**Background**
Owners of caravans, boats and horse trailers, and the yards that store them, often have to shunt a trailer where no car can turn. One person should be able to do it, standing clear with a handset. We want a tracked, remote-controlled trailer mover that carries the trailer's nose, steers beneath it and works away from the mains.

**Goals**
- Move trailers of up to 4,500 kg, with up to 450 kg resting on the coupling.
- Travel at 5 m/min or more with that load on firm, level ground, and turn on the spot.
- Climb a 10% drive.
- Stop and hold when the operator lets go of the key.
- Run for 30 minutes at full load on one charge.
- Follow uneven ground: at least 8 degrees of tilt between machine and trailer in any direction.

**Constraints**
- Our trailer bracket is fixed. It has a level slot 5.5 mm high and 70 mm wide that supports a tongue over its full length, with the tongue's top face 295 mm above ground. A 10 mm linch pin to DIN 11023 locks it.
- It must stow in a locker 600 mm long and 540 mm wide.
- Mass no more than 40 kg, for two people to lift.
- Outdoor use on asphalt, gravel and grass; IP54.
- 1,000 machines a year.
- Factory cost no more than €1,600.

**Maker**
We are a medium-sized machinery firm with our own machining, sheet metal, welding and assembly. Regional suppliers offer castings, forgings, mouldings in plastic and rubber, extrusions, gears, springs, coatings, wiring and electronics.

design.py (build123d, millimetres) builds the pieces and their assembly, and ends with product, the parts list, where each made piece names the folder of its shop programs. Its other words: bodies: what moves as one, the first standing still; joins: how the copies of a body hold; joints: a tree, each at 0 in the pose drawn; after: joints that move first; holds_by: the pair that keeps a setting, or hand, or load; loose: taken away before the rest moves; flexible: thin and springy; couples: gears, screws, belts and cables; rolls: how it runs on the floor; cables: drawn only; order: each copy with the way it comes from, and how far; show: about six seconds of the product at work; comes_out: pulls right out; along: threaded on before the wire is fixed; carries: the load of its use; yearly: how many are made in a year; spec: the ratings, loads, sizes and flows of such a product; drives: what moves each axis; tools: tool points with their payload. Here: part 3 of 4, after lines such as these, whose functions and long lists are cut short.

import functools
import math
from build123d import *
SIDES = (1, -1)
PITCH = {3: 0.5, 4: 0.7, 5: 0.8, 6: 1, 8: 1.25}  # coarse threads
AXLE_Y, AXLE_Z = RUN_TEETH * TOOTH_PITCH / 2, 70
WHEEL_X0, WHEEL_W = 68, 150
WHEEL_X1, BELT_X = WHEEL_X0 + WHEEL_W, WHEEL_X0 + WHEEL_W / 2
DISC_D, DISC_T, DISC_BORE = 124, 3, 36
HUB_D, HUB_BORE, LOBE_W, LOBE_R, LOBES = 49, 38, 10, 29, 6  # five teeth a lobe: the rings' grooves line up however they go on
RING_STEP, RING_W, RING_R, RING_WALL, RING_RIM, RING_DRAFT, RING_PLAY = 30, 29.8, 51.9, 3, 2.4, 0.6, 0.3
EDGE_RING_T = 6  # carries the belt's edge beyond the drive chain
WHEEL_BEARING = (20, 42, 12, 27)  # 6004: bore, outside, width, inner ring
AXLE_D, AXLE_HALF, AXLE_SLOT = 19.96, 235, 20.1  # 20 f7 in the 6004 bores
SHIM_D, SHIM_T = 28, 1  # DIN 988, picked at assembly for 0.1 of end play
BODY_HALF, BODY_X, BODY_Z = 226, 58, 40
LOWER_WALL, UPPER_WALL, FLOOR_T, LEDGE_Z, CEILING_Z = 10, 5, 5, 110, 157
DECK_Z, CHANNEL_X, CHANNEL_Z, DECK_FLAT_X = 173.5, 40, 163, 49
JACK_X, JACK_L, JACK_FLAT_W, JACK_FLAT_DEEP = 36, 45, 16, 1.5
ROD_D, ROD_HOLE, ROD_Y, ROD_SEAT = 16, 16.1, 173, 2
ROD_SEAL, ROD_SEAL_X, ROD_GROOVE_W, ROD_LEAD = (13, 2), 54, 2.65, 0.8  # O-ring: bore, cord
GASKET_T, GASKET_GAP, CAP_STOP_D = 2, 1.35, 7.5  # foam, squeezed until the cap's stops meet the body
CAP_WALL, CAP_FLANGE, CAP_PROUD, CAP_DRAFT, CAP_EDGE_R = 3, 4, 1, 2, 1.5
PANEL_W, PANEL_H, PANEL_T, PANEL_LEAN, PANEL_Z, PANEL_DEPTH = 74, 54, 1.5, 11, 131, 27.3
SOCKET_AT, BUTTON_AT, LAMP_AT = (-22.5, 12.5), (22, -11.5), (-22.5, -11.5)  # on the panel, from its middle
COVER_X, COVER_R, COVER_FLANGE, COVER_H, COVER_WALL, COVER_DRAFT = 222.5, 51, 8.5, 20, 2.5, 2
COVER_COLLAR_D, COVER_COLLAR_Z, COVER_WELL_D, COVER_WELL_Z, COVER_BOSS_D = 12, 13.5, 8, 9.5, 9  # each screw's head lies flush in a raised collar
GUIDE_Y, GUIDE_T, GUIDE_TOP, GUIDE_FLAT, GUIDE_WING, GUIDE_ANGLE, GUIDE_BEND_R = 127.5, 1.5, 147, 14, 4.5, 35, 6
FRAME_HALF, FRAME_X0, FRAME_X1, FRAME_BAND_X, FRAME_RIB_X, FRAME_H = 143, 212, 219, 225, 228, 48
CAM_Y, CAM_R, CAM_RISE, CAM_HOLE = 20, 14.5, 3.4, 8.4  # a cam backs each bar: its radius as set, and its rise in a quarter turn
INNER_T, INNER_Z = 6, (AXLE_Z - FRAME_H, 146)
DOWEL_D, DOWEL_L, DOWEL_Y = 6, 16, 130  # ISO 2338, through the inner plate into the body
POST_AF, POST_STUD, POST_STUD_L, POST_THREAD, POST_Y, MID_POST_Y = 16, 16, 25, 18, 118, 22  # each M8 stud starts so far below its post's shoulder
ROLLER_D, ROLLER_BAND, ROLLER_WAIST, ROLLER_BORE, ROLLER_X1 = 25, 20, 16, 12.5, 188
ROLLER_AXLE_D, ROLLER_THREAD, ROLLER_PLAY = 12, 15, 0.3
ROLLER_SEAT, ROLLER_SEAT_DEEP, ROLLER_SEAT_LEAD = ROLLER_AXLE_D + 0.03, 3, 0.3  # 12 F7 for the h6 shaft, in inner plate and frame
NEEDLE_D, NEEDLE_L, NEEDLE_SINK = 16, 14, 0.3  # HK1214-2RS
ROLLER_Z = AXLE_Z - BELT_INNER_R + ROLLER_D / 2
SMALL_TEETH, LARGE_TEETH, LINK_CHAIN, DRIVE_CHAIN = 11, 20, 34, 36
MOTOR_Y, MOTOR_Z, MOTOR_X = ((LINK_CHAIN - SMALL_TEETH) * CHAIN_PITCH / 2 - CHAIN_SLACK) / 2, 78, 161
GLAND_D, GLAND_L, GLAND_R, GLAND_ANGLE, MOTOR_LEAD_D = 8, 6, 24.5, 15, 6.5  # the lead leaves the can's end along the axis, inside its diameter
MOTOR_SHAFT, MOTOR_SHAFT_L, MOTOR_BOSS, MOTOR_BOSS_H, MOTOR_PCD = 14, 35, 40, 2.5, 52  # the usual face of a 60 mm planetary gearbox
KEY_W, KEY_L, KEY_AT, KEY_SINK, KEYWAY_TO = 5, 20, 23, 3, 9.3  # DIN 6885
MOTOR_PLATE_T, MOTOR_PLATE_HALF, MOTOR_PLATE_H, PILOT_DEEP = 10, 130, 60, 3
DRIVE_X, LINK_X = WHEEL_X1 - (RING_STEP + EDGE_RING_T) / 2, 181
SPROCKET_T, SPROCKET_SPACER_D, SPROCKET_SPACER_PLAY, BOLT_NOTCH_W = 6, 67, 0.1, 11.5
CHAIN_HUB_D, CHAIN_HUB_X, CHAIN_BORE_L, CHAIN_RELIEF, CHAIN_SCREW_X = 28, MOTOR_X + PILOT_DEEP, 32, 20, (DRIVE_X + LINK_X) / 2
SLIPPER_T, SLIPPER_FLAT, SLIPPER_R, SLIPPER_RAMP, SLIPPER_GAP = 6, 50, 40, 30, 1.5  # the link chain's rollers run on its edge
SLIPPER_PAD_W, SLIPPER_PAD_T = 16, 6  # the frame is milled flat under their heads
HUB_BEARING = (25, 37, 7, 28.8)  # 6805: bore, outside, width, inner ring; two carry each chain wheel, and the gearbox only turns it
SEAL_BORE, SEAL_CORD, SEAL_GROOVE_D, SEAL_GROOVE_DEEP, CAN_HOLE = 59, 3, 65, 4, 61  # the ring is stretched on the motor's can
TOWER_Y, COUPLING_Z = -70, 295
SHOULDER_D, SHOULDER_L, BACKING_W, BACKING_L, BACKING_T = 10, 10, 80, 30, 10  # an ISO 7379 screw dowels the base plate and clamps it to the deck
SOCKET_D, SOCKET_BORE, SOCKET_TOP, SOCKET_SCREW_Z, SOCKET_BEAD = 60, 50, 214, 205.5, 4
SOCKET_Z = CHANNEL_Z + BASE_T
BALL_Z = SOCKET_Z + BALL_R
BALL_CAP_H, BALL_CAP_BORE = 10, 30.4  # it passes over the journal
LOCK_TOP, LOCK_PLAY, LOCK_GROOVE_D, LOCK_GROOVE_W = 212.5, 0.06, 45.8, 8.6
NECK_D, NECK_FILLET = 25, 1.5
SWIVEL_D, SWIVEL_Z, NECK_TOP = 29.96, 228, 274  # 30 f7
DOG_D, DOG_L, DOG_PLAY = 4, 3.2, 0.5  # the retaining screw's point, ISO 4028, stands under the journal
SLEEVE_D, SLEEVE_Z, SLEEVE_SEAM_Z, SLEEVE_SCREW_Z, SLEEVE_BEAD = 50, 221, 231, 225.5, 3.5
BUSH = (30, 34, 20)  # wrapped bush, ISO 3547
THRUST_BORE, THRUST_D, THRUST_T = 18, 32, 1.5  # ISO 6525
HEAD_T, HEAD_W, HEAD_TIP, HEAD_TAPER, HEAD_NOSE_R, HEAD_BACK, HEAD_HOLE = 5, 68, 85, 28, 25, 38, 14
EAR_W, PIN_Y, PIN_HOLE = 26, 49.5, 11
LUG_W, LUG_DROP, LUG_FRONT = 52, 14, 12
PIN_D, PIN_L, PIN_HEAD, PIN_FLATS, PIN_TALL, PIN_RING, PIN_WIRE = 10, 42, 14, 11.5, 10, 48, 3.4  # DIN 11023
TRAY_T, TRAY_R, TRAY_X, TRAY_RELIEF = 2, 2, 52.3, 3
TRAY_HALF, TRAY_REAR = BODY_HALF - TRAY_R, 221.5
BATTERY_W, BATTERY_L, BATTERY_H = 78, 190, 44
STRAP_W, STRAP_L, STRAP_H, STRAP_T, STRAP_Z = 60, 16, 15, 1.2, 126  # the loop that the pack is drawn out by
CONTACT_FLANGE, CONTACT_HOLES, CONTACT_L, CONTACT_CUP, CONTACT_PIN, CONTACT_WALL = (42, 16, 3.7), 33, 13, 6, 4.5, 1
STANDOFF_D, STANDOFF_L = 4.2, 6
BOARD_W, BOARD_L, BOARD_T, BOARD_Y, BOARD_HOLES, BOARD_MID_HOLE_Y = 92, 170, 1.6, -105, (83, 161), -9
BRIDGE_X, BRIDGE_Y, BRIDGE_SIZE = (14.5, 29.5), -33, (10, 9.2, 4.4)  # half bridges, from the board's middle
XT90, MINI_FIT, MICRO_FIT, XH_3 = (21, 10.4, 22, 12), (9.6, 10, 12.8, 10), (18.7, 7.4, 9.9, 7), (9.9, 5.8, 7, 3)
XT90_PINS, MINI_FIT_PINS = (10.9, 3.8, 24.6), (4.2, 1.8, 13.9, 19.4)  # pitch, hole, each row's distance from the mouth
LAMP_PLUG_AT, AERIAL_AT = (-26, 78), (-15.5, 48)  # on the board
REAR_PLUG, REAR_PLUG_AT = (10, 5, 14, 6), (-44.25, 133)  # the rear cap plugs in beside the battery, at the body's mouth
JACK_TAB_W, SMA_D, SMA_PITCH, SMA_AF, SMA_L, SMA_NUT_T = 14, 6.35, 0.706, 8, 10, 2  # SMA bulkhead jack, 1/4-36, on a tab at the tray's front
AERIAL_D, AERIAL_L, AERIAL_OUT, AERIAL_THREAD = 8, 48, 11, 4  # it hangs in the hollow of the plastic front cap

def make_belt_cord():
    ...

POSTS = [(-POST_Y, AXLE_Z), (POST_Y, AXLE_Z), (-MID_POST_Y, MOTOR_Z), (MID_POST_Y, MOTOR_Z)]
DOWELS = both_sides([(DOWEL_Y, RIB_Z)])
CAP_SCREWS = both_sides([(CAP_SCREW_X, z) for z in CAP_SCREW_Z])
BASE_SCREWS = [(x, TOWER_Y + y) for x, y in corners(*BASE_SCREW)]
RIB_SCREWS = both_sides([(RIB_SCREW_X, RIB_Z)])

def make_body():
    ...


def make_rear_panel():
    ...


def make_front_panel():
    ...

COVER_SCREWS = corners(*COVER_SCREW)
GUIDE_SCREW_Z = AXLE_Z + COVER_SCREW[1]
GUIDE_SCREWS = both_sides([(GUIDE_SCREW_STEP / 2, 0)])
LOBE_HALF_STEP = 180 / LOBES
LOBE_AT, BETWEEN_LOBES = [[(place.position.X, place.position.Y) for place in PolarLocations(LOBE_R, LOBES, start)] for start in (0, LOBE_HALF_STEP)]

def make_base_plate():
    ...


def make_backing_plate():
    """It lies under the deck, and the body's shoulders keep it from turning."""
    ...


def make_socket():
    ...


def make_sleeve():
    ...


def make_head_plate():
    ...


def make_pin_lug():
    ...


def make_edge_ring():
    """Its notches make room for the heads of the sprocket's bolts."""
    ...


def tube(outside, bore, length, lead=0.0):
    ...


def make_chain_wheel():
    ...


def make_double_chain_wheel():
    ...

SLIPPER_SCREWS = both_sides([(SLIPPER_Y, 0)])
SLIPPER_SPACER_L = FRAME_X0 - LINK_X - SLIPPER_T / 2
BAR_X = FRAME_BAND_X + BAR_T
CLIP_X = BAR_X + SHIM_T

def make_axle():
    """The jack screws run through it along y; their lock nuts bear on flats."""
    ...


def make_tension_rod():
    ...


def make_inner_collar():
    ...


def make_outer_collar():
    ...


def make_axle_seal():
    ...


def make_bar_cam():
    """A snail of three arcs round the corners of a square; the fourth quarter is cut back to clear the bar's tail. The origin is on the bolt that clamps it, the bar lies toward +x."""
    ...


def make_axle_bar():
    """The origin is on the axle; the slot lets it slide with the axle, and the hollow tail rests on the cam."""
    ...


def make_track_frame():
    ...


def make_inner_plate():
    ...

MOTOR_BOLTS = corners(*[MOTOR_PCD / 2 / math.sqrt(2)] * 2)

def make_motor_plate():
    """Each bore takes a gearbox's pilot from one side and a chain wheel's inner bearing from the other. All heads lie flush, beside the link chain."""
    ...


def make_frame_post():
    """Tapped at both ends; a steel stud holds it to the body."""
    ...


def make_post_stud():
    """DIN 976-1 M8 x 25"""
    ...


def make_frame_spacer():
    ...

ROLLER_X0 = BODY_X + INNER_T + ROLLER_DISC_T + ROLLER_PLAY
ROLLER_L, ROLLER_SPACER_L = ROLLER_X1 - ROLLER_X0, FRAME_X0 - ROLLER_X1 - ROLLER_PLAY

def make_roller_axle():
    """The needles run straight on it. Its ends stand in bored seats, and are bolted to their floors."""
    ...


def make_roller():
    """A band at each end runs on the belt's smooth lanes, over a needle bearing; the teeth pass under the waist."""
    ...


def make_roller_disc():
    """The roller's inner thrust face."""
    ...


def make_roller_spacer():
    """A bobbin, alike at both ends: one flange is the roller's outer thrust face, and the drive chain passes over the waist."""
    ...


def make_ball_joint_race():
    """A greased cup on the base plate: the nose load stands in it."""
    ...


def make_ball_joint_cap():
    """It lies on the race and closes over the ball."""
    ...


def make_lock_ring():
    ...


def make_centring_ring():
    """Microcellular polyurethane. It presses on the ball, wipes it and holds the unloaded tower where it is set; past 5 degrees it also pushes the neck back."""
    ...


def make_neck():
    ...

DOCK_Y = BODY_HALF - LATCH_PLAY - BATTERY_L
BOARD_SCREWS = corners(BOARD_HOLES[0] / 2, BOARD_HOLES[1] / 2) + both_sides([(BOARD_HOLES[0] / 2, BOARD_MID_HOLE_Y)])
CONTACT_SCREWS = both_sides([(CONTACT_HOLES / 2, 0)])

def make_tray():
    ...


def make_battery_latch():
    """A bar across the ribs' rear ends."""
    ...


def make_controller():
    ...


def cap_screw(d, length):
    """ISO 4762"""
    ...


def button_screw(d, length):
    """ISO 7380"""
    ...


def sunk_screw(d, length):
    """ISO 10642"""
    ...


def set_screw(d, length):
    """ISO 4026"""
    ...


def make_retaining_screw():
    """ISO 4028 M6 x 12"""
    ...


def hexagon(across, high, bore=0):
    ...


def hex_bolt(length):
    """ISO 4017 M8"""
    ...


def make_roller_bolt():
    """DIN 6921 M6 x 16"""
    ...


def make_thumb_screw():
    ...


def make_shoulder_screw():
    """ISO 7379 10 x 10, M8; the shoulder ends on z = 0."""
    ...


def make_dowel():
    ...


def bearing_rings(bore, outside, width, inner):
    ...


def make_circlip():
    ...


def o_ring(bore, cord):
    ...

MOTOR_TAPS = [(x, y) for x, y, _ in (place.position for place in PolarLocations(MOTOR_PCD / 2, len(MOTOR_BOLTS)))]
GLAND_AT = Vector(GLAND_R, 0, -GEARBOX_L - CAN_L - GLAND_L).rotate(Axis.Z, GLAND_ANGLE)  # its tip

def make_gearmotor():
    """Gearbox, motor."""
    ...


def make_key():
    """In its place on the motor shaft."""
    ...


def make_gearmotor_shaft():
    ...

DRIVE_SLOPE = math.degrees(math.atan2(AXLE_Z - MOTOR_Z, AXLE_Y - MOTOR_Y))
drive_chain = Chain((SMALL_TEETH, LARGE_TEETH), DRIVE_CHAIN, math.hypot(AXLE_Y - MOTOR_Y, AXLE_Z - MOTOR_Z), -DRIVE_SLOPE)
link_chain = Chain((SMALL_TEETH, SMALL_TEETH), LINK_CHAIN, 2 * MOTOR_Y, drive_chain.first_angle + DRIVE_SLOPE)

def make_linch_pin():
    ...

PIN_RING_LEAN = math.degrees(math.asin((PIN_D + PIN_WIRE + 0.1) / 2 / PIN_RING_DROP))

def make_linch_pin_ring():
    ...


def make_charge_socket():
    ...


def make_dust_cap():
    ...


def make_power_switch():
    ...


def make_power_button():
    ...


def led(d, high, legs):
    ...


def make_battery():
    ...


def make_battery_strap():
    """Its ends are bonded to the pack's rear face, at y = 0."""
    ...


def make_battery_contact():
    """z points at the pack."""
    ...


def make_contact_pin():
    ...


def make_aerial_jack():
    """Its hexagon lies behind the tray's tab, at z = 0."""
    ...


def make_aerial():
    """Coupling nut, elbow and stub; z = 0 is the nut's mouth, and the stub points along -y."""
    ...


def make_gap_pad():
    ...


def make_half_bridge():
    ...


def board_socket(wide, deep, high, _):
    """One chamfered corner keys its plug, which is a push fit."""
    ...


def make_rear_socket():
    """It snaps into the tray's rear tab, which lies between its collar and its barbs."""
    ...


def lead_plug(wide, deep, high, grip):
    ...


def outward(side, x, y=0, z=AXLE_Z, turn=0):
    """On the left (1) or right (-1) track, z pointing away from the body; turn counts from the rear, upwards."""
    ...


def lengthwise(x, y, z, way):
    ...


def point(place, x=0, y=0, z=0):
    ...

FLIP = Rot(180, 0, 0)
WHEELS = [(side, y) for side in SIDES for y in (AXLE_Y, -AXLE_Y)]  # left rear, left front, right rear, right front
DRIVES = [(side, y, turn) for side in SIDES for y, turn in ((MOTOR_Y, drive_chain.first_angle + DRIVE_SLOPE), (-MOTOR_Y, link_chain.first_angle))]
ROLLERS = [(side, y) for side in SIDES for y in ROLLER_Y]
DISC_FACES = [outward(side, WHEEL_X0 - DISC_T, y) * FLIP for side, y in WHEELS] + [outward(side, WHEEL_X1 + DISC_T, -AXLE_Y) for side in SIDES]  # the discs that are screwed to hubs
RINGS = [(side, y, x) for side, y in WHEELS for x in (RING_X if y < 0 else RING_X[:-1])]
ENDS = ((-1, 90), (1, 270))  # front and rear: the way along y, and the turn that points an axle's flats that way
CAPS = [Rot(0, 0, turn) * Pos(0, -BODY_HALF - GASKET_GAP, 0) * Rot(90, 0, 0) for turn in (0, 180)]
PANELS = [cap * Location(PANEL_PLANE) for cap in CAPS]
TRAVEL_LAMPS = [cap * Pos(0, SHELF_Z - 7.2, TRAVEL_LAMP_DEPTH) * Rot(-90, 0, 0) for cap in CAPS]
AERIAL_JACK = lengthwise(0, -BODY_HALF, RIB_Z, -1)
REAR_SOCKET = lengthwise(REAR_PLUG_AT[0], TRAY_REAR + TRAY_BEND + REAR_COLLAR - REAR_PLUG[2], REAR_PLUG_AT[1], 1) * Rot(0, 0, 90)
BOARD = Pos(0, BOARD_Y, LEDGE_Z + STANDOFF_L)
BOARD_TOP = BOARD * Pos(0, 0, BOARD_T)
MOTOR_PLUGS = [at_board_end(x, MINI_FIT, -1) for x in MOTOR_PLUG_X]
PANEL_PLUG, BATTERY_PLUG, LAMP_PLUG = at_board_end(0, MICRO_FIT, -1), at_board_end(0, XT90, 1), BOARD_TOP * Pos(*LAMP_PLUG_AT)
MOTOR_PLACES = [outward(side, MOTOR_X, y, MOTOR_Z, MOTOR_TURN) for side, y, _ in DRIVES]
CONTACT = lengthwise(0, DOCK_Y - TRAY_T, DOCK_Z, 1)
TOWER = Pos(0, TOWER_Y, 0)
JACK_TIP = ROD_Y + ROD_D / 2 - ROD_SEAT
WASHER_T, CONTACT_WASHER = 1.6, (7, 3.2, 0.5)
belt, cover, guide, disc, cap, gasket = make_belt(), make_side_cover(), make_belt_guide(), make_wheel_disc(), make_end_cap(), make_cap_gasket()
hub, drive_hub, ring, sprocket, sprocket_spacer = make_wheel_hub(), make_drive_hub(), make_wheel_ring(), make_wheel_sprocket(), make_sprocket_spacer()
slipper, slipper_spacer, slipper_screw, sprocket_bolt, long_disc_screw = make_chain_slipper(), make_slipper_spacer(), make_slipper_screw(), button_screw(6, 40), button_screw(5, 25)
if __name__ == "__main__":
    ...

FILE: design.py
    inner_collar, outer_collar, bar, frame, inner_plate, motor_plate = make_inner_collar(), make_outer_collar(), make_axle_bar(), make_track_frame(), make_inner_plate(), make_motor_plate()
    post, post_stud, spacer, dowel, axle, rod, edge_ring = make_frame_post(), make_post_stud(), make_frame_spacer(), make_dowel(), make_axle(), make_tension_rod(), make_edge_ring()
    roller, roller_axle, roller_spacer, roller_disc, needles = make_roller(), make_roller_axle(), make_roller_spacer(), make_roller_disc(), tube(NEEDLE_D, ROLLER_AXLE_D + 0.04, NEEDLE_L, 0.4)
    motor, shaft, key, single, double, seal = make_gearmotor(), make_gearmotor_shaft(), make_key(), make_chain_wheel(), make_double_chain_wheel(), o_ring(SEAL_BORE, SEAL_CORD)
    drive_loop, link_loop, circlip, thumb_screw, contact_washer = drive_chain.solid(), link_chain.solid(), make_circlip(), make_thumb_screw(), tube(*CONTACT_WASHER)
    contact_pin, cord, cam, axle_seal, rod_seal, shim = make_contact_pin(), make_belt_cord(), make_bar_cam(), make_axle_seal(), o_ring(*ROD_SEAL), tube(SHIM_D, WHEEL_BEARING[0], SHIM_T)
    wheel_inner, wheel_outer = bearing_rings(*WHEEL_BEARING)
    hub_inner, hub_outer = bearing_rings(*HUB_BEARING)
    m4x20, m4x16, m4x8, disc_screw, deck_screw, tray_screw, board_screw = cap_screw(4, 20), cap_screw(4, 16), cap_screw(4, 8), button_screw(5, 12), button_screw(4, 16), button_screw(4, 10), button_screw(3, 6)
    motor_screw, key_screw, socket_screw = sunk_screw(5, 16), set_screw(4, 5), set_screw(8, 6)
    bar_bolt, cam_bolt, plate_bolt, roller_bolt, jack_screw, lock_nut = hex_bolt(80), hex_bolt(20), sunk_screw(8, 20), make_roller_bolt(), set_screw(8, JACK_L), hexagon(13, 6.8, 8)
    bar_washer, panel_nut, bush, standoff = tube(16, 8.4, WASHER_T), hexagon(14, 3, 12), tube(BUSH[1], BUSH[0] + 0.02, BUSH[2]), tube(STANDOFF_D, 3, STANDOFF_L)
    travel_lamp, motor_socket, motor_plug, half_bridge = led(5, 8.6, 3), board_socket(*MINI_FIT), lead_plug(*MINI_FIT), make_half_bridge()
    assembly = Compound(children=[
        Pos(0, 0, 0) * make_body(),  # Body-1
        *[place * cap for place in CAPS],  # End cap
        *[place * Pos(0, 0, -GASKET_GAP) * gasket for place in CAPS],  # Cap gasket
        *[place * Pos(x, z, CAP_FLANGE) * m4x16 for place in CAPS for x, z in CAP_SCREWS],  # Cap screw
        PANELS[0] * Pos(0, 0, -PANEL_T) * make_front_panel(),  # Front panel-1
        PANELS[1] * Pos(0, 0, -PANEL_T) * make_rear_panel(),  # Rear panel-1
        PANELS[0] * Pos(*SOCKET_AT) * make_charge_socket(),  # Charge socket-1
        PANELS[0] * Pos(*SOCKET_AT, -PANEL_T) * FLIP * panel_nut,  # Charge socket nut-1
        PANELS[0] * Pos(*SOCKET_AT) * make_dust_cap(),  # Dust cap-1
        PANELS[0] * Pos(*BUTTON_AT) * make_power_switch(),  # Power switch-1
        PANELS[0] * Pos(*BUTTON_AT) * make_power_button(),  # Power button-1
        PANELS[0] * Pos(*BUTTON_AT, -PANEL_T) * FLIP * panel_nut,  # Power switch nut-1
        PANELS[0] * Pos(*LAMP_AT, -PANEL_T - 1) * led(3, 5.2, 2),  # Indicator-1
        AERIAL_JACK * make_aerial_jack(),  # Aerial jack-1
        AERIAL_JACK * Pos(0, 0, TRAY_T) * hexagon(SMA_AF, SMA_NUT_T, SMA_D),  # Aerial jack nut-1
        AERIAL_JACK * Pos(0, 0, SMA_L - AERIAL_THREAD) * make_aerial(),  # Aerial-1
        *[place * travel_lamp for place in TRAVEL_LAMPS],  # Travel lamp
        *[outward(side, BELT_X) * belt for side in SIDES],  # Belt

        *[outward(side, BELT_X) * cord for side in SIDES],  # Belt cord
        *[outward(side, COVER_X) * cover for side in SIDES],  # Side cover
        *[outward(side, COVER_X + COVER_WELL_Z) * Pos(x, y) * m4x20 for side in SIDES for x, y in COVER_SCREWS],  # Cover screw
        *[outward(side, FRAME_X1, y, GUIDE_SCREW_Z) * guide for side in SIDES for y in (GUIDE_Y, -GUIDE_Y)],  # Belt guide
        *[outward(side, FRAME_X1 + GUIDE_T, y + x, GUIDE_SCREW_Z) * m4x8 for side in SIDES for y in (GUIDE_Y, -GUIDE_Y) for x, _ in GUIDE_SCREWS],  # Guide screw
        outward(1, 0, -AXLE_Y, turn=ENDS[0][1]) * axle,  # Front axle-1
        outward(1, 0, AXLE_Y, turn=ENDS[1][1]) * axle,  # Rear axle-1
        *[outward(1, 0, way * ROD_Y, turn=turn) * rod for way, turn in ENDS],  # Tension rod
        *[outward(side, ROD_SEAL_X, way * ROD_Y) * rod_seal for way, _ in ENDS for side in SIDES],  # Rod seal
        *[lengthwise(side * JACK_X, way * (JACK_TIP + JACK_L), AXLE_Z, way) * jack_screw for way, _ in ENDS for side in SIDES],  # Jack screw
        *[lengthwise(side * JACK_X, way * (AXLE_Y + AXLE_D / 2 - JACK_FLAT_DEEP), AXLE_Z, way) * lock_nut for way, _ in ENDS for side in SIDES],  # Lock nut
        *[outward(side, BODY_X, y) * axle_seal for side, y in WHEELS],  # Axle seal
        *[outward(side, BODY_X, y) * inner_collar for side, y in WHEELS],  # Inner collar
        *[outward(side, FRAME_BAND_X - SHIM_T, y) * FLIP * outer_collar for side, y in WHEELS],  # Outer collar
        *[outward(side, x, y) * shim for x in (FRAME_BAND_X - SHIM_T, BAR_X) for side, y in WHEELS],  # Axle shim
        *[outward(side, WHEEL_X0, -AXLE_Y) * hub for side in SIDES],  # Wheel hub
        *[outward(side, WHEEL_X0, AXLE_Y) * drive_hub for side in SIDES],  # Drive hub
        *[outward(side, x, y) * ring for side, y, x in RINGS],  # Wheel ring
        *[outward(side, x, y) * Rot(0, 0, turn) * disc for side, y in WHEELS for x, turn in ((WHEEL_X0 - DISC_T, 0), (WHEEL_X1, LOBE_HALF_STEP * (y > 0)))],  # Wheel disc
        *[place * Pos(*at) * disc_screw for place in DISC_FACES for at in LOBE_AT],  # Disc screw
        *[outward(side, WHEEL_X1 + DISC_T, AXLE_Y) * Pos(*at) * long_disc_screw for side in SIDES for at in BETWEEN_LOBES],  # Long disc screw
        *[outward(side, x, y) * wheel_inner for side, y in WHEELS for x in (WHEEL_X0, WHEEL_X1 - WHEEL_BEARING[2])],  # Wheel bearing inner ring
        *[outward(side, x, y) * wheel_outer for side, y in WHEELS for x in (WHEEL_X0, WHEEL_X1 - WHEEL_BEARING[2])],  # Wheel bearing outer ring
        *[outward(side, DRIVE_X - SPROCKET_T / 2, AXLE_Y) * sprocket for side in SIDES],  # Wheel sprocket
        *[outward(side, x, AXLE_Y) * sprocket_spacer for side in SIDES for x in (WHEEL_X1 - RING_STEP, DRIVE_X + SPROCKET_T / 2)],  # Sprocket spacer
        *[outward(side, WHEEL_X1 - EDGE_RING_T, AXLE_Y) * Pos(*at) * sprocket_bolt for side in SIDES for at in LOBE_AT],  # Sprocket bolt
        *[outward(side, WHEEL_X1 - EDGE_RING_T, AXLE_Y) * edge_ring for side in SIDES],  # Edge ring
        *[outward(side, FRAME_BAND_X, y) * Rot(0, 0, 0 if side * y > 0 else 180) * bar for side, y in WHEELS],  # Axle bar
        *[outward(side, CLIP_X + 0.05, y) * Rot(0, 0, 90) * circlip for side, y in WHEELS],  # Circlip
        *[outward(side, FRAME_BAND_X, math.copysign(CAM_Y, y)) * Rot(0, 0, 0 if side * y > 0 else 180) * cam for side, y in WHEELS],  # Bar cam
        *[outward(side, BAR_X, math.copysign(at, y)) * bar_washer for at in (POST_Y, CAM_Y) for side, y in WHEELS],  # Bar washer
        *[outward(side, BAR_X + WASHER_T, math.copysign(POST_Y, y)) * bar_bolt for side, y in WHEELS],  # Bar bolt
        *[outward(side, BAR_X + WASHER_T, math.copysign(CAM_Y, y)) * cam_bolt for side, y in WHEELS],  # Cam bolt
        *[outward(side, FRAME_X0) * frame for side in SIDES],  # Track frame
        *[outward(side, BODY_X, z=0) * inner_plate for side in SIDES],  # Inner plate
        *[outward(side, BODY_X + INNER_T - DOWEL_L, y, z) * dowel for side in SIDES for y, z in DOWELS],  # Dowel
        *[outward(side, MOTOR_X, z=0) * motor_plate for side in SIDES],  # Motor plate
        *[outward(side, BODY_X + INNER_T, y, z) * post for side in SIDES for y, z in POSTS],  # Frame post
        *[outward(side, BODY_X + INNER_T - POST_STUD, y, z) * post_stud for side in SIDES for y, z in POSTS],  # Post stud
        *[outward(side, MOTOR_X + MOTOR_PLATE_T, y, z) * plate_bolt for side in SIDES for y, z in POSTS[2:]],  # Plate bolt
        *[outward(side, MOTOR_X + MOTOR_PLATE_T, math.copysign(POST_Y, y)) * spacer for side, y in WHEELS],  # Frame spacer
        *[outward(side, BODY_X + INNER_T - ROLLER_SEAT_DEEP, y, ROLLER_Z) * roller_axle for side, y in ROLLERS],  # Roller axle
        *[outward(side, BODY_X + INNER_T, y, ROLLER_Z) * roller_disc for side, y in ROLLERS],  # Roller disc
        *[outward(side, ROLLER_X0, y, ROLLER_Z) * roller for side, y in ROLLERS],  # Roller
        *[outward(side, x, y, ROLLER_Z) * needles for side, y in ROLLERS for x in (ROLLER_X0 + NEEDLE_SINK, ROLLER_X1 - NEEDLE_SINK - NEEDLE_L)],  # Roller bearing
        *[outward(side, FRAME_X0 - ROLLER_SPACER_L, y, ROLLER_Z) * roller_spacer for side, y in ROLLERS],  # Roller spacer
        *[place * roller_bolt for side, y in ROLLERS for place in (outward(side, BODY_X, y, ROLLER_Z) * FLIP, outward(side, FRAME_X1, y, ROLLER_Z))],  # Roller bolt
        *[place * motor for place in MOTOR_PLACES],  # Gearmotor
        *[outward(side, MOTOR_X, y, MOTOR_Z, turn) * shaft for side, y, turn in DRIVES],  # Gearmotor shaft
        *[outward(side, MOTOR_X, y, MOTOR_Z, turn) * key for side, y, turn in DRIVES],  # Key
        *[outward(side, MOTOR_X + MOTOR_PLATE_T, y, MOTOR_Z) * Pos(*at) * motor_screw for side, y, _ in DRIVES for at in MOTOR_BOLTS],  # Motor screw
        *[outward(side, BODY_X - SEAL_GROOVE_DEEP / 2, y, MOTOR_Z) * seal for side, y, _ in DRIVES],  # Motor seal
        *[outward(side, CHAIN_HUB_X, y, MOTOR_Z, turn) * double for side, y, turn in DRIVES[::2]],  # Double chain wheel
        *[outward(side, CHAIN_HUB_X, y, MOTOR_Z, turn) * single for side, y, turn in DRIVES[1::2]],  # Chain wheel
        *[outward(side, CHAIN_SCREW_X, y, MOTOR_Z, turn) * Pos(MOTOR_SHAFT / 2 - KEY_SINK + KEY_W + 5, 0) * Rot(0, 90, 0) * key_screw for side, y, turn in DRIVES],  # Key screw
        *[outward(side, x, y, MOTOR_Z) * hub_inner for side, y, _ in DRIVES for x in (CHAIN_HUB_X, FRAME_X0)],  # Chain wheel bearing inner ring
        *[outward(side, x, y, MOTOR_Z) * hub_outer for side, y, _ in DRIVES for x in (CHAIN_HUB_X, FRAME_X0)],  # Chain wheel bearing outer ring
        *[outward(1, side * DRIVE_X, MOTOR_Y, MOTOR_Z, DRIVE_SLOPE) * drive_loop for side in SIDES],  # Drive chain
        *[outward(1, side * LINK_X, -MOTOR_Y, MOTOR_Z) * link_loop for side in SIDES],  # Link chain
        *[outward(side, LINK_X - SLIPPER_T / 2, z=ROLLER_Z) * slipper for side in SIDES],  # Chain slipper
        *[outward(side, FRAME_X0 - SLIPPER_SPACER_L, y, ROLLER_Z) * slipper_spacer for side in SIDES for y, _ in SLIPPER_SCREWS],  # Slipper spacer
        *[outward(side, FRAME_X0 + SLIPPER_PAD_T, y, ROLLER_Z) * slipper_screw for side in SIDES for y, _ in SLIPPER_SCREWS],  # Slipper screw
        Pos(0, 0, LEDGE_Z) * make_tray(),  # Tray-1
        *[lengthwise(x, -BODY_HALF - TRAY_T, z, -1) * tray_screw for x, z in RIB_SCREWS],  # Tray screw
        CONTACT * make_battery_contact(),  # Battery contact-1
        *[CONTACT * Pos(side * XT90_PINS[0] / 2, 0) * contact_pin for side in SIDES],  # Contact pin
        *[CONTACT * Pos(x, y, TRAY_T) * FLIP * standoff for x, y in CONTACT_SCREWS],  # Contact standoff
        *[CONTACT * Pos(x, y, TRAY_T - STANDOFF_L) * FLIP * contact_washer for x, y in CONTACT_SCREWS],  # Contact washer
        *[CONTACT * Pos(x, y, TRAY_T - STANDOFF_L - CONTACT_WASHER[2]) * FLIP * board_screw for x, y in CONTACT_SCREWS],  # Contact screw
        *[Pos(x, BOARD_Y + y, LEDGE_Z) * standoff for x, y in BOARD_SCREWS],  # Standoff
        Pos(0, BOARD_Y + BRIDGE_Y, LEDGE_Z + TRAY_T) * make_gap_pad(),  # Gap pad-1
        BOARD * make_controller(),  # Controller-1
        *[BOARD_TOP * Pos(x, y) * board_screw for x, y in BOARD_SCREWS],  # Board screw
        *[BOARD_TOP * Pos(side * x, BRIDGE_Y) * half_bridge for side in SIDES for x in BRIDGE_X],  # Half bridge
        BATTERY_PLUG * board_socket(*XT90),  # Battery socket-1
        BATTERY_PLUG * lead_plug(*XT90),  # Battery plug-1
        *[place * motor_socket for place in MOTOR_PLUGS],  # Motor socket
        *[place * motor_plug for place in MOTOR_PLUGS],  # Motor plug
        PANEL_PLUG * board_socket(*MICRO_FIT),  # Panel socket-1
        PANEL_PLUG * lead_plug(*MICRO_FIT),  # Panel plug-1
        LAMP_PLUG * board_socket(*XH_3),  # Lamp socket-1
        LAMP_PLUG * lead_plug(*XH_3),  # Lamp plug-1
        REAR_SOCKET * make_rear_socket(),  # Rear socket-1
        REAR_SOCKET * lead_plug(*REAR_PLUG),  # Rear plug-1
        Pos(0, DOCK_Y + BATTERY_L / 2, LEDGE_Z + TRAY_T) * make_battery(),  # Battery-1
        Pos(0, DOCK_Y + BATTERY_L, STRAP_Z) * make_battery_strap(),  # Battery strap-1
        lengthwise(0, BODY_HALF + TRAY_T, 0, -1) * make_battery_latch(),  # Battery latch-1
        *[lengthwise(x, BODY_HALF + TRAY_T, z, 1) * thumb_screw for x, z in RIB_SCREWS],  # Thumb screw
        TOWER * Pos(0, 0, CHANNEL_Z) * make_base_plate(),  # Base plate-1
        TOWER * Pos(0, 0, CEILING_Z - BACKING_T) * make_backing_plate(),  # Backing plate-1
        TOWER * Pos(0, 0, SOCKET_Z - SHOULDER_L) * make_shoulder_screw(),  # Shoulder screw-1
        *[Pos(x, y, DECK_Z) * deck_screw for x, y in BASE_SCREWS],  # Deck screw
        TOWER * Pos(0, 0, SOCKET_Z) * make_socket(),  # Socket-1
        TOWER * Pos(0, 0, BALL_Z) * make_ball_joint_race(),  # Ball joint race-1
        TOWER * Pos(0, 0, BALL_Z) * make_ball_joint_cap(),  # Ball joint cap-1
        TOWER * Pos(0, 0, BALL_Z) * make_lock_ring(),  # Lock ring-1
        *[TOWER * Rot(0, 0, 90 * k) * Pos(LOCK_GROOVE_D / 2 + 6, 0, SOCKET_SCREW_Z) * Rot(0, 90, 0) * socket_screw for k in range(4)],  # Socket screw
        TOWER * Pos(0, 0, BALL_Z + BALL_CAP_H) * make_centring_ring(),  # Centring ring-1
        TOWER * Pos(0, 0, BALL_Z) * make_neck(),  # Neck-1
        TOWER * Pos(0, 0, SLEEVE_Z) * make_sleeve(),  # Sleeve-1
        *[TOWER * Pos(0, 0, NECK_TOP - 0.5 - k * (BUSH[2] + 1.5) - BUSH[2]) * bush for k in range(2)],  # Swivel bush
        TOWER * Pos(0, 0, NECK_TOP) * tube(THRUST_D, THRUST_BORE, THRUST_T),  # Thrust washer-1
        TOWER * Pos(NECK_D / 2 + DOG_PLAY + 12, 0, SLEEVE_SCREW_Z) * Rot(0, 90, 0) * make_retaining_screw(),  # Retaining screw-1
        TOWER * Pos(0, 0, COUPLING_Z - HEAD_T) * make_head_plate(),  # Head plate-1
        TOWER * Pos(0, 0, COUPLING_Z - LUG_DROP - HEAD_T) * make_pin_lug(),  # Pin lug-1
        TOWER * Pos(0, PIN_Y, COUPLING_Z) * make_linch_pin(),  # Linch pin-1
        TOWER * Pos(0, PIN_Y, COUPLING_Z + PIN_TALL / 2) * Rot(PIN_RING_LEAN, 0, 0) * make_linch_pin_ring(),  # Linch pin ring-1
    ])


def some(name, *numbers):
    return [f"{name}-{n}" for n in numbers]


def share(name, group, each):
    """The copies of one side, wheel or motor, counted from 0, that has so many of them."""
    return some(name, *range(group * each + 1, (group + 1) * each + 1))


def made(name, material, finish, threads=(), **more):
    return {name: {"folder": name.lower().replace(" ", "_"), "material": material, "finish": finish, **({"threads": list(threads)} if threads else {}), **more}}


def thread(d, start, end, male=False, pitch=None):
    return {"male": male, "d": d, "pitch": pitch or PITCH[d], "from": list(start), "to": list(end)}


def put(copies, way=None, travel=None, **more):
    return {"put": [copies] if isinstance(copies, str) else copies, **({"from": list(way), "travel": travel} if way else {}), **more}


def group(name, steps, way, travel):
    return [{"group": name, "steps": steps}, put("@" + name, way, travel)]


def bearing(name, number):
    return some(f"{name} bearing inner ring", number) + some(f"{name} bearing outer ring", number)


def rings_of(wheel):
    return [f"Wheel ring-{k + 1}" for k, at in enumerate(RINGS) if at[:2] == WHEELS[wheel]]


def hub_of(wheel):
    return f"{'Wheel hub' if wheel % 2 else 'Drive hub'}-{wheel // 2 + 1}"


def sprocket_of(wheel):
    return [] if wheel % 2 else [f"Sprocket spacer-{wheel + 1}", f"Wheel sprocket-{wheel // 2 + 1}", f"Sprocket spacer-{wheel + 2}"]


def sprocket_bolts_of(wheel):
    return [] if wheel % 2 else share("Sprocket bolt", wheel // 2, LOBES)


def outer_screws_of(wheel):
    return share("Disc screw", len(WHEELS) + wheel // 2, LOBES) if wheel % 2 else share("Long disc screw", wheel // 2, LOBES)


def chain_wheel_of(drive):
    return f"{'Chain wheel' if drive % 2 else 'Double chain wheel'}-{drive // 2 + 1}"


UP, DOWN, FRONT, REAR, LEFT, RIGHT = (0, 0, 1), (0, 0, -1), (0, -1, 0), (0, 1, 0), (1, 0, 0), (-1, 0, 0)
HAND = ("left", "right")
WHEEL_NAMES = [f"{hand} {kind}" for hand in HAND for kind in ("track", "idler")]
MOTOR_NAMES = [f"{hand} {end} motor" for hand in HAND for end in ("rear", "front")]
PANEL_OUT = [(place * Pos(0, 0, 1)).position - place.position for place in PANELS]
ZINC, BLACK, ALUMINIUM = "zinc steel", "#1b1b1d plastic", "aluminium"
GEARMOTOR = ("planetary gear motor 60 mm with spring-applied brake 24 V 6 W 0.3 N m and thermal switch, brushed, 24 V 135 W 5.6 A for 30 min, 150:1, 33 rpm at 24 N m, "
             "keyed shaft 14 for 800 N radial, four-core lead from an axial gland")
SWITCH, CHARGE = "sealed domed push button switch, M12 x 0.75, latching, 36 V 2 A", "DC barrel socket, panel 5.5 x 2.5, M12, 30 V 5 A"
LINCH_PIN, DOCK_PLUG = "linch pin 10 x 42 with a flat-sided head, DIN 11023", "XT90 90 A two-pole panel plug, flange 42 x 16"
AERIAL_SOCKET = "SMA bulkhead jack with nut, on a 1.13 coaxial lead 250 long with U.FL plug"
BATTERY = "lithium-ion battery pack 7S2P 21700, 25.9 V 10 Ah, with 50 A protection board, thermistor, XT90 socket and pull strap"
MOTOR_TORQUE, MOTOR_PEAK, CHAIN_EFFICIENCY, TRACK_SPEED = 24, 43, 0.95, 7000  # N m; mm a minute, empty
CHAIN_RATIO = LARGE_TEETH / SMALL_TEETH
TOWER_LOAD, TOWER_PULL = 4415, 3100  # N


def wheel_steps(wheel):
    out = (WHEELS[wheel][0], 0, 0)
    back = (-out[0], 0, 0)
    return group(WHEEL_NAMES[wheel] + " wheel", [
        put(hub_of(wheel)), put(bearing("Wheel", 2 * wheel + 1), back, 20), put(bearing("Wheel", 2 * wheel + 2), out, 20),
        put(f"Wheel disc-{2 * wheel + 1}", back, 20), put(share("Disc screw", wheel, LOBES), back, 20), *[put(copy, out, 160) for copy in rings_of(wheel) + sprocket_of(wheel)],
        *[put(sprocket_bolts_of(wheel), out, 50)] * (wheel % 2 == 0)], out, 180)


def drive_steps(k):
    side = SIDES[k]
    out, back, pair = (side, 0, 0), (-side, 0, 0), (2 * k, 2 * k + 1)
    radial = {m: (0, math.cos(math.radians(DRIVES[m][2])), math.sin(math.radians(DRIVES[m][2]))) for m in pair}
    steps = [put(f"Motor plate-{k + 1}")]
    for m in pair:
        steps += [put([f"Gearmotor-{m + 1}", f"Gearmotor shaft-{m + 1}"], back, 50), put(share("Motor screw", m, 4), out, 20), put(f"Key-{m + 1}", radial[m], 15),
                  *group(MOTOR_NAMES[m] + " chain wheel", [put(chain_wheel_of(m)), put(bearing("Chain wheel", 2 * m + 1), back, 15), put(bearing("Chain wheel", 2 * m + 2), out, 15)], out, 40), put(f"Key screw-{m + 1}", radial[m], 15)]
    return [put(share("Motor seal", k, 2), out, 15), put(share("Dowel", k, 2), out, 20), put(f"Inner plate-{k + 1}", out, 20), put(share("Post stud", k, 4), out, 30), put(share("Frame post", k, 4), out, 25), put(share("Axle seal", k, 2), out, 185), put(share("Inner collar", k, 2), out, 185),
            *wheel_steps(2 * k), *wheel_steps(2 * k + 1), *group(HAND[k] + " motor unit", steps, out, 220), put(share("Plate bolt", k, 2), out, 30)]


def roller_steps(n, out, back):
    roller = group(f"roller {n}", [put(f"Roller-{n}"), put(f"Roller bearing-{2 * n - 1}", back, 20), put(f"Roller bearing-{2 * n}", out, 20)], out, 160)
    return group(f"roller unit {n}", [put(f"Roller axle-{n}"), put(f"Roller disc-{n}", back, 10), *roller, put(f"Roller spacer-{n}", out, 40)], out, 160)


def track_steps(k):
    side = SIDES[k]
    out, back = (side, 0, 0), (-side, 0, 0)
    inner, outer = [range(10 * k + first, 10 * k + 11, 2) for first in (1, 2)]
    return [*[step for n in range(5 * k + 1, 5 * k + 6) for step in roller_steps(n, out, back)], put(some("Roller bolt", *inner), back, 25),
            put(f"Drive chain-{k + 1}", in_place="wound"), put(share("Frame spacer", k, 2), out, 70),  # each chain is laid on open and closed by a connecting link
            *group(HAND[k] + " frame", [put(f"Track frame-{k + 1}"), put(share("Slipper spacer", k, 2), back, 10), put(f"Chain slipper-{k + 1}", back, 10), put(share("Slipper screw", k, 2), out, 50)], out, 50),
            put(some("Roller bolt", *outer), out, 30), put(f"Link chain-{k + 1}", in_place="wound"),
            *group(HAND[k] + " belt", [put(f"Belt-{k + 1}"), put(f"Belt cord-{k + 1}", in_place="wound")], out, 175),  # the cord is wound in while the belt is built, before it is cured
            put(f"Edge ring-{k + 1}", out, 25), put(some("Wheel disc", 4 * k + 2, 4 * k + 4), out, 25), put(outer_screws_of(2 * k) + outer_screws_of(2 * k + 1), out, 35),
            put(share("Outer collar", k, 2), out, 25), put(share("Axle shim", k, 2), out, 15), put(share("Axle bar", k, 2), out, 20), put(share("Bar cam", k, 2), out, 10),
            put(share("Bar washer", k, 2) + share("Bar washer", k + 2, 2), out, 10), put(share("Bar bolt", k, 2), out, 100), put(share("Cam bolt", k, 2), out, 30), put(share("Axle shim", k + 2, 2), out, 10), put(share("Circlip", k, 2), out, 10),
            put(share("Belt guide", k, 2), out, 20), put(share("Guide screw", k, 4), out, 20), put(f"Side cover-{k + 1}", out, 30), put(share("Cover screw", k, 4), out, 30)]


def cap_steps(k):
    out, normal = (FRONT, REAR)[k], PANEL_OUT[k]
    steps = [put(f"End cap-{k + 1}"), put(f"Travel lamp-{k + 1}", path=[[0, 0, -10], [0, -40 * out[1], 0]]), put(("Front panel-1", "Rear panel-1")[k], normal, 20)]
    if k == 0:
        steps += [put("Charge socket-1", normal, 25), put("Charge socket nut-1", -normal, 40), put(["Power switch-1", "Power button-1"], normal, 30), put("Power switch nut-1", -normal, 40),
                  put("Indicator-1", -normal, 40), put("Dust cap-1", normal, 10)]
    build, fit = group(("front cap", "rear cap")[k], steps, out, 60)
    return [put(f"Cap gasket-{k + 1}", out, 30), build, put(("Panel plug-1", "Rear plug-1")[k], out, 50), fit, put(share("Cap screw", k, 4), out, 45)]  # a cap's only lead ends in that plug


def lead(d, colour, *points):
    """Each point: its place, and the way that the lead runs there."""
    return {"d": d, "finish": f"{colour} plastic", "through": [["chassis", list(at), list(way)] for at, way in points]}


def plug_end(place, plug, aside=0):
    """Where a wire leaves the plug, and its way there."""
    return point(place, aside, 0, plug[2] + plug[3]), (place * Pos(0, 0, 1)).position - place.position


def motor_lead(drive):
    """From its plug it goes down round the front axle and back along the floor, under the brakes; it rises beside the opposite motor's brake and turns into its gland."""
    side, y, _ = DRIVES[drive]
    (start, _), gland = plug_end(MOTOR_PLUGS[drive], MINI_FIT), point(MOTOR_PLACES[drive], *GLAND_AT)
    bend, turn_y, low = 20, -TRAY_HALF, BODY_Z + FLOOR_T + MOTOR_LEAD_D / 2 + 0.25
    beside = (gland[0] - side * bend, gland[1] - bend, gland[2])
    fall, lane, rise_y = (-side * 13, beside[0], beside[1] - 50) if y > 0 else (-side * 22, -side * 16, -ROD_Y + 12)
    return lead(MOTOR_LEAD_D, "grey", (start, FRONT), ((start[0], turn_y + bend, start[2]), FRONT), ((start[0] + side, turn_y, start[2] - bend), DOWN), ((fall, turn_y, low + bend), DOWN),
                ((fall, turn_y + bend, low), REAR), *[((-side * 4.5, -ROD_Y + 16, low), REAR)] * (y > 0), ((lane, rise_y, low), REAR), (beside, REAR), (gland, (side, 0, 0)))


def cap_loop(way, side, z):
    """From the panel plug, a loop over the board that lets the front cap be drawn off."""
    start, _ = plug_end(PANEL_PLUG, MICRO_FIT, way)
    rise = (z - start[2]) / 2
    return [(start, FRONT), ((way, start[1] - rise, z - rise), UP), ((way, start[1], z), REAR), ((way, -167, z), REAR), ((way + 11 * side, -156, z), (side, 0, 0)), ((way + 22 * side, -167, z), FRONT), ((way + 22 * side, -200, z), FRONT)]


def panel_leads():
    """Pairs to the charging socket, the indicator and the power switch, three wires to the front travel lamp."""
    leads = []
    for at, tabs, depth, d, ways in ((SOCKET_AT, ((0, 0), (0, -4)), 18.5, 2.2, (-7.8, -5.3)), (LAMP_AT, ((-1.25, 0), (1.25, 0)), PANEL_T + 5, 1.2, (-3, -1.5)), (BUTTON_AT, ((-2.5, 0), (2.5, 0)), 23, 1.4, (6, 7.8))):
        for (x, y), way, colour in zip(tabs, ways, ("red", "black")):
            leads.append(lead(d, colour, *cap_loop(way, math.copysign(1, at[0]), 137 + 0.6 * abs(way)), (point(PANELS[0], at[0] + x, at[1] + y, -depth), PANEL_OUT[0])))
    for leg, colour in LAMP_LEGS:
        lamp = point(TRAVEL_LAMPS[0], leg, z=-4)
        leads.append(lead(1.2, colour, *cap_loop(2.2 + 1.2 * leg, 1, 146 + leg), ((lamp[0], lamp[1] + 10, lamp[2] - 10), FRONT), (lamp, UP)))
    return leads


def tray_lamp_lead(leg, colour):
    """From the board along the right wall to the socket at the tray's end; it goes in and out with the tray."""
    end = point(REAR_SOCKET, -2.4 * leg)
    return lead(1.2, colour, plug_end(LAMP_PLUG, XH_3, 2 * leg), ((end[0], 10, end[2]), REAR), (end, REAR))


def rear_lamp_lead(leg, colour):
    """A loop lets the rear cap be drawn off far enough to unplug it."""
    lamp, (start, _), back = point(TRAVEL_LAMPS[1], -leg, z=-4), plug_end(REAR_SOCKET, REAR_PLUG, -2.4 * leg), 245
    return lead(1.2, colour, (start, REAR), ((-40 - leg, back - 2 + leg, 116), DOWN), ((-36 - leg, back, 80), DOWN), ((-26, back, 70 - leg), LEFT), ((leg - 16, back, 80), UP), ((1.5 * leg - 16, back, 115), UP), (lamp, UP))


def aerial_lead():
    """Over the board and down through the tray's notch, to the back of the jack."""
    x, end = -JACK_TAB_W / 2 - 2, point(AERIAL_JACK, z=-7)
    return lead(1.2, "grey", (point(BOARD_TOP, *AERIAL_AT), UP), ((-12, -75, 130), FRONT), ((-12, -150, 132), FRONT), ((-11, -196, 130), FRONT), ((x, -213, 111), DOWN),
                ((x, -206, end[2]), REAR), ((x / 2, -201, end[2]), LEFT), ((0, -206, end[2]), FRONT), (end, FRONT))


def battery_lead(pole, colour):
    """A hump leaves the contact free to float."""
    x = pole * XT90_PINS[0] / 2
    (start, _), end = plug_end(BATTERY_PLUG, XT90, x), point(CONTACT, x, 0, -CONTACT_FLANGE[2] - CONTACT_CUP)
    return lead(5.4, colour, (start, REAR), ((x, (start[1] + end[1]) / 2 + 5, end[2] + 1.5), REAR), (end, REAR))


LAMP_LEGS = ((-1.25, "white"), (0, "black"), (1.25, "red"))

LOCKED = [*[(screw, hub_of(k)) for k in range(len(WHEELS)) for screw in share("Disc screw", k, LOBES) + sprocket_bolts_of(k)],
          *[(screw, hub_of(k) if k % 2 else f"Wheel sprocket-{k // 2 + 1}") for k in range(len(WHEELS)) for screw in outer_screws_of(k)],
          *[(screw, f"Gearmotor-{k + 1}") for k in range(len(DRIVES)) for screw in share("Motor screw", k, len(MOTOR_BOLTS))],
          *[(f"Key screw-{k + 1}", chain_wheel_of(k)) for k in range(len(DRIVES))],
          *[(bolt, f"Roller axle-{k + 1}") for k in range(len(ROLLERS)) for bolt in share("Roller bolt", k, 2)],
          *[(screw, "Body-1") for screw in share("Post stud", 0, 2 * len(POSTS)) + share("Deck screw", 0, len(BASE_SCREWS))],
          *[(f"Post stud-{k + 1}", f"Frame post-{k + 1}") for k in range(2 * len(POSTS))],
          *[(screw, "Socket-1") for screw in share("Socket screw", 0, 4)], ("Shoulder screw-1", "Backing plate-1")]

product = {
    "name": "Tracked remote-controlled trailer mover",
    "yearly": 1000,
    "pieces": {
        **made("Body", "aluminium 6063-T6", "#232325 anodised aluminium", [thread(8, (side * BODY_X, y, z), (side * (BODY_X - LOWER_WALL), y, z)) for side in SIDES for y, z in POSTS]),
        **made("End cap", "ASA", BLACK), **made("Side cover", "ASA", BLACK), **made("Cap gasket", "foam", "black rubber"), **made("Axle seal", "foam", "black rubber"),  # closed-cell EPDM foam
        **made("Front panel", "aluminium 5052-H32", "#e6e6e6 paint"), **made("Rear panel", "aluminium 5052-H32", "#e6e6e6 paint"),
        **made("Belt", "rubber NR", "black rubber"), **made("Belt guide", "stainless spring steel 301", "stainless steel"),
        **made("Wheel disc", "aluminium 6061-T6", ALUMINIUM), **made("Wheel hub", "aluminium 6063-T6", ALUMINIUM), **made("Drive hub", "aluminium 6063-T6", ALUMINIUM), **made("Wheel ring", "PA6-GF30", "#e4e2dc plastic"),
        **made("Wheel sprocket", "steel C45", ZINC), **made("Sprocket spacer", "aluminium 6061-T6", ALUMINIUM), **made("Edge ring", "aluminium 5052-H32", ALUMINIUM),
        **made("Chain wheel", "steel C45", "blackened steel"), **made("Double chain wheel", "steel C45", "blackened steel"),
        **made("Chain slipper", "steel C45", "blackened steel"), **made("Slipper spacer", "aluminium 6061-T6", ALUMINIUM),
        **made("Rear axle", "alloy steel 42CrMo4", ZINC, folder="axle"), **made("Front axle", "alloy steel 42CrMo4", ZINC, folder="axle"), **made("Tension rod", "steel C45", ZINC),
        **made("Inner collar", "free-cutting steel 11SMnPb30", ZINC), **made("Outer collar", "free-cutting steel 11SMnPb30", ZINC),
        **made("Axle bar", "structural steel S355", ZINC), **made("Bar cam", "structural steel S355", ZINC), **made("Track frame", "aluminium 6063-T6", ALUMINIUM), **made("Inner plate", "aluminium 5052-H32", ALUMINIUM),
        **made("Motor plate", "aluminium 6061-T6", ALUMINIUM), **made("Frame spacer", "free-cutting steel 11SMnPb30", ZINC),
        **made("Frame post", "aluminium 6061-T6", ALUMINIUM),
        **made("Roller", "aluminium 6061-T6", ALUMINIUM), **made("Roller axle", "hardened shaft steel", "steel"),
        **made("Roller disc", "acetal (POM)", "white plastic"), **made("Roller spacer", "acetal (POM)", "white plastic"),
        **made("Tray", "aluminium 5052-H32", ALUMINIUM), **made("Battery latch", "aluminium 5052-H32", ALUMINIUM), **made("Controller", "FR4", "green"),
        **made("Base plate", "structural steel S355", ZINC), **made("Backing plate", "structural steel S355", ZINC), **made("Socket", "structural steel S355", ZINC),
        **made("Ball joint race", "phosphor bronze", "bronze"), **made("Ball joint cap", "phosphor bronze", "bronze"), **made("Lock ring", "alloy steel 42CrMo4", "black zinc steel"),
        **made("Centring ring", "foam", "black rubber"), **made("Neck", "alloy steel 42CrMo4", ZINC),
        **made("Sleeve", "structural steel S355", ZINC), **made("Head plate", "structural steel S355", ZINC), **made("Pin lug", "structural steel S355", ZINC),
        **{name: {"bought": size, "finish": ZINC} for name, size in {
            "Cap screw": "ISO4762 M4x16", "Cover screw": "ISO4762 M4x20", "Guide screw": "ISO4762 M4x8", "Disc screw": "ISO7380 M5x12", "Long disc screw": "ISO7380 M5x25", "Sprocket bolt": "ISO7380 M6x40", "Deck screw": "ISO7380 M4x16",
            "Board screw": "ISO7380 M3x6", "Contact screw": "ISO7380 M3x6", "Contact washer": "ISO7089 M3", "Tray screw": "ISO7380 M4x10", "Motor screw": "ISO10642 M5x16", "Bar bolt": "ISO4017 M8x80", "Plate bolt": "ISO10642 M8x20", "Cam bolt": "ISO4017 M8x20",
            "Jack screw": f"ISO4026 M8x{JACK_L}", "Lock nut": "ISO4032 M8", "Bar washer": "ISO7089 M8"}.items()},
        **{name: {"bought": size} for name, size in {
            "Key screw": "ISO4026 M4x5", "Dowel": f"ISO2338 {DOWEL_D}x{DOWEL_L}", "Standoff": f"STANDOFF M3x{STANDOFF_L}", "Contact standoff": f"STANDOFF M3x{STANDOFF_L}",
            "Wheel bearing inner ring": "BEARING 6004", "Wheel bearing outer ring": "BEARING 6004",
            "Chain wheel bearing inner ring": "BEARING 6805", "Chain wheel bearing outer ring": "BEARING 6805", "Motor seal": f"ORING {SEAL_BORE}x{SEAL_CORD}", "Rod seal": f"ORING {ROD_SEAL[0]}x{ROD_SEAL[1]}"}.items()},
        "Socket screw": {"bought": "ISO4026 M8x6", "finish": "black zinc steel"},
        "Shoulder screw": {"bought": "shoulder screw 10 x 10, M8, ISO 7379, 12.9", "material": "alloy steel 12.9", "finish": "blackened steel", "grams": 20.4, "threads": [thread(8, (0, 0, -2.8), (0, 0, -13), male=True)]},
        "Roller bearing": {"bought": "sealed drawn cup needle bearing HK1214-2RS, 12 x 16 x 14", "material": "bearing steel 100Cr6", "finish": "steel", "grams": 8},
        "Retaining screw": {"bought": "dog-point set screw ISO 4028 M6 x 12, with a locking patch", "material": "steel", "finish": "black zinc steel", "grams": 1.7, "threads": [thread(6, (0, 0, 0), (0, 0, DOG_L - 11), male=True)]},
        "Belt cord": {"bought": "dipped aramid cord 1 mm, 900 N, 120 turns", "material": "aramid", "finish": "#2a211b plastic", "grams": 130},
        "Axle shim": {"bought": "shim ring 20 x 28 x 1, steel, DIN 988", "material": "steel strip, cold rolled", "finish": "steel", "grams": 2.4},
        "Battery contact": {"bought": DOCK_PLUG, "material": "PA6", "finish": "yellow plastic", "grams": 4},
        "Contact pin": {"bought": DOCK_PLUG, "material": "brass", "finish": "gold", "grams": 2.5},
        "Indicator": {"bought": "LED 3", "finish": "#b9c4b9 plastic"},
        "Travel lamp": {"bought": "two-colour LED 5 mm, white and red, common anode, 20 mA", "material": "epoxy", "finish": "#55555a plastic", "grams": 0.3},
        "Roller bolt": {"bought": "flange bolt DIN 6921 M6 x 16, 8.8", "material": "steel, class 8.8", "finish": ZINC, "grams": 8, "threads": [thread(6, (0, 0, 0), (0, 0, -16), male=True)]},
        "Slipper screw": {"bought": "flanged button head screw ISO 7380-2 M6 x 40, 10.9", "material": "steel, class 10.9", "finish": ZINC, "grams": 10, "threads": [thread(6, (0, 0, 0), (0, 0, -40), male=True)]},
        "Thumb screw": {"bought": "knurled thumb screw M4 x 8, with collar, head 16 x 9.5", "material": "steel", "finish": ZINC, "grams": 8, "threads": [thread(4, (0, 0, 0), (0, 0, -8), male=True)]},
        "Post stud": {"bought": "threaded stud DIN 976-1 M8 x 25, 8.8", "material": "steel, class 8.8", "finish": ZINC, "grams": 8, "threads": [thread(8, (0, 0, 0), (0, 0, POST_STUD_L), male=True)]},
        "Circlip": {"bought": "shaft circlip DIN 471 20 x 1.2, groove 19 x 1.3", "material": "spring steel", "finish": "blackened spring steel", "grams": 1.3, "flexible": True},
        "Key": {"bought": "round-ended shaft key 5 x 5 x 20, DIN 6885", "material": "steel C45", "finish": "steel", "grams": 3.7},
        "Gearmotor": {"bought": GEARMOTOR, "material": "steel", "finish": "grey zinc steel", "grams": 2050, "threads": [thread(5, (x, y, 0), (x, y, -10)) for x, y in MOTOR_TAPS]},
        "Gearmotor shaft": {"bought": GEARMOTOR, "material": "steel C45", "finish": "steel", "grams": 50},
        "Drive chain": {"bought": f"roller chain 08B-1, simplex, waxed, {DRIVE_CHAIN} pitches", "material": "steel", "finish": "grey steel", "grams": 315},
        "Link chain": {"bought": f"roller chain 08B-1, simplex, waxed, {LINK_CHAIN} pitches", "material": "steel", "finish": "grey steel", "grams": 298},
        "Swivel bush": {"bought": "wrapped composite bush 30 x 34 x 20", "material": "steel, bronze and PTFE", "finish": "bronze", "grams": 30},
        "Thrust washer": {"bought": "composite thrust washer 18 x 32 x 1.5, ISO 6525", "material": "steel, bronze and PTFE", "finish": "bronze", "grams": 6},
        "Linch pin": {"bought": LINCH_PIN, "material": "mild steel", "finish": "brass", "grams": 35},
        "Linch pin ring": {"bought": LINCH_PIN, "material": "spring steel", "finish": "brass", "grams": 10},
        "Charge socket": {"bought": CHARGE, "material": "PA6-GF30", "finish": "black plastic", "grams": 2.5, "threads": [thread(12, (0, 0, 0), (0, 0, -14), True, 1)]},
        "Charge socket nut": {"bought": CHARGE, "material": "brass", "finish": "nickel", "grams": 1.3, "threads": [thread(12, (0, 0, 0), (0, 0, 3), pitch=1)]},
        "Dust cap": {"bought": "rubber dust cap for a 12 mm DC panel socket", "material": "rubber", "finish": "black rubber", "grams": 1},
        "Power switch": {"bought": SWITCH, "material": "PC", "finish": "#e6e6e6 plastic", "grams": 3, "threads": [thread(12, (0, 0, 0), (0, 0, -12), True, 0.75)]},
        "Power button": {"bought": SWITCH, "material": "PC", "finish": "#e6e6e6 plastic", "grams": 0.3},
        "Power switch nut": {"bought": SWITCH, "material": "brass", "finish": "nickel", "grams": 1.1, "threads": [thread(12, (0, 0, 0), (0, 0, 3), pitch=0.75)]},
        "Battery": {"bought": BATTERY, "material": "ABS", "finish": "#24508c plastic", "grams": 1250},
        "Battery strap": {"bought": BATTERY, "material": "polyester webbing", "finish": "red fabric", "grams": 2},
        "Aerial": {"bought": "stub aerial 433 MHz, 48 long, with right-angle SMA plug", "material": "TPU and brass", "finish": "black plastic", "grams": 6, "threads": [thread(SMA_D, (0, 0, 0), (0, 0, AERIAL_THREAD), pitch=SMA_PITCH)]},
        "Aerial jack": {"bought": AERIAL_SOCKET, "material": "brass", "finish": "gold", "grams": 4, "threads": [thread(SMA_D, (0, 0, 0), (0, 0, SMA_L), True, SMA_PITCH)]},
        "Aerial jack nut": {"bought": AERIAL_SOCKET, "material": "brass", "finish": "gold", "grams": 0.4, "threads": [thread(SMA_D, (0, 0, 0), (0, 0, SMA_NUT_T), pitch=SMA_PITCH)]},
        "Half bridge": {"bought": "MOSFET half bridge BTN8982TA, 40 V 50 A, TO-263-7", "material": "epoxy", "finish": "black plastic", "grams": 1.5},
        "Gap pad": {"bought": "thermal gap pad 72 x 16 x 4.5, 3 W/mK", "material": "silicone", "finish": "#8f9bb0 rubber", "grams": 15},
        **{f"{use} {half}": {"bought": f"{kind} {half}", "material": "PA6", "finish": f"{colour} plastic", "grams": grams} for half in ("socket", "plug") for use, kind, colour, grams in (
            ("Battery", "XT90 90 A", "yellow", 7), ("Motor", "Mini-Fit Plus 4-way 13 A", "white", 2), ("Panel", "Micro-Fit 10-way 5 A", "black", 1.5), ("Lamp", "JST XH 3-way 3 A", "white", 0.3),
            ("Rear", "Micro-Fit 3-way 5 A wire-to-wire, panel-mount", "black", 0.6))},
    },
    "bodies": {
        "chassis": ["Body-1"],
        **{f"{name} wheel": [hub_of(k), *rings_of(k), *sprocket_of(k), *sprocket_bolts_of(k), *[f"Edge ring-{k // 2 + 1}"] * (k % 2 == 0), *share("Wheel disc", k, 2), *share("Disc screw", k, LOBES), *outer_screws_of(k),
                             *share("Wheel bearing outer ring", k, 2)] for k, name in enumerate(WHEEL_NAMES)},
        **{f"{name} output": [chain_wheel_of(k), *[f"{piece}-{k + 1}" for piece in ("Gearmotor shaft", "Key", "Key screw")], *share("Chain wheel bearing inner ring", k, 2)] for k, name in enumerate(MOTOR_NAMES)},
        **{f"roller {k + 1}": [f"Roller-{k + 1}", *share("Roller bearing", k, 2)] for k in range(len(ROLLERS))},
        "neck": ["Neck-1"],
        "head": ["Sleeve-1", "Head plate-1", "Pin lug-1", "Swivel bush-1", "Swivel bush-2", "Thrust washer-1", "Retaining screw-1"],
        "linch pin": ["Linch pin-1"], "linch pin ring": ["Linch pin ring-1"],
        "button": ["Power button-1"], "dust cap": ["Dust cap-1"],
    },
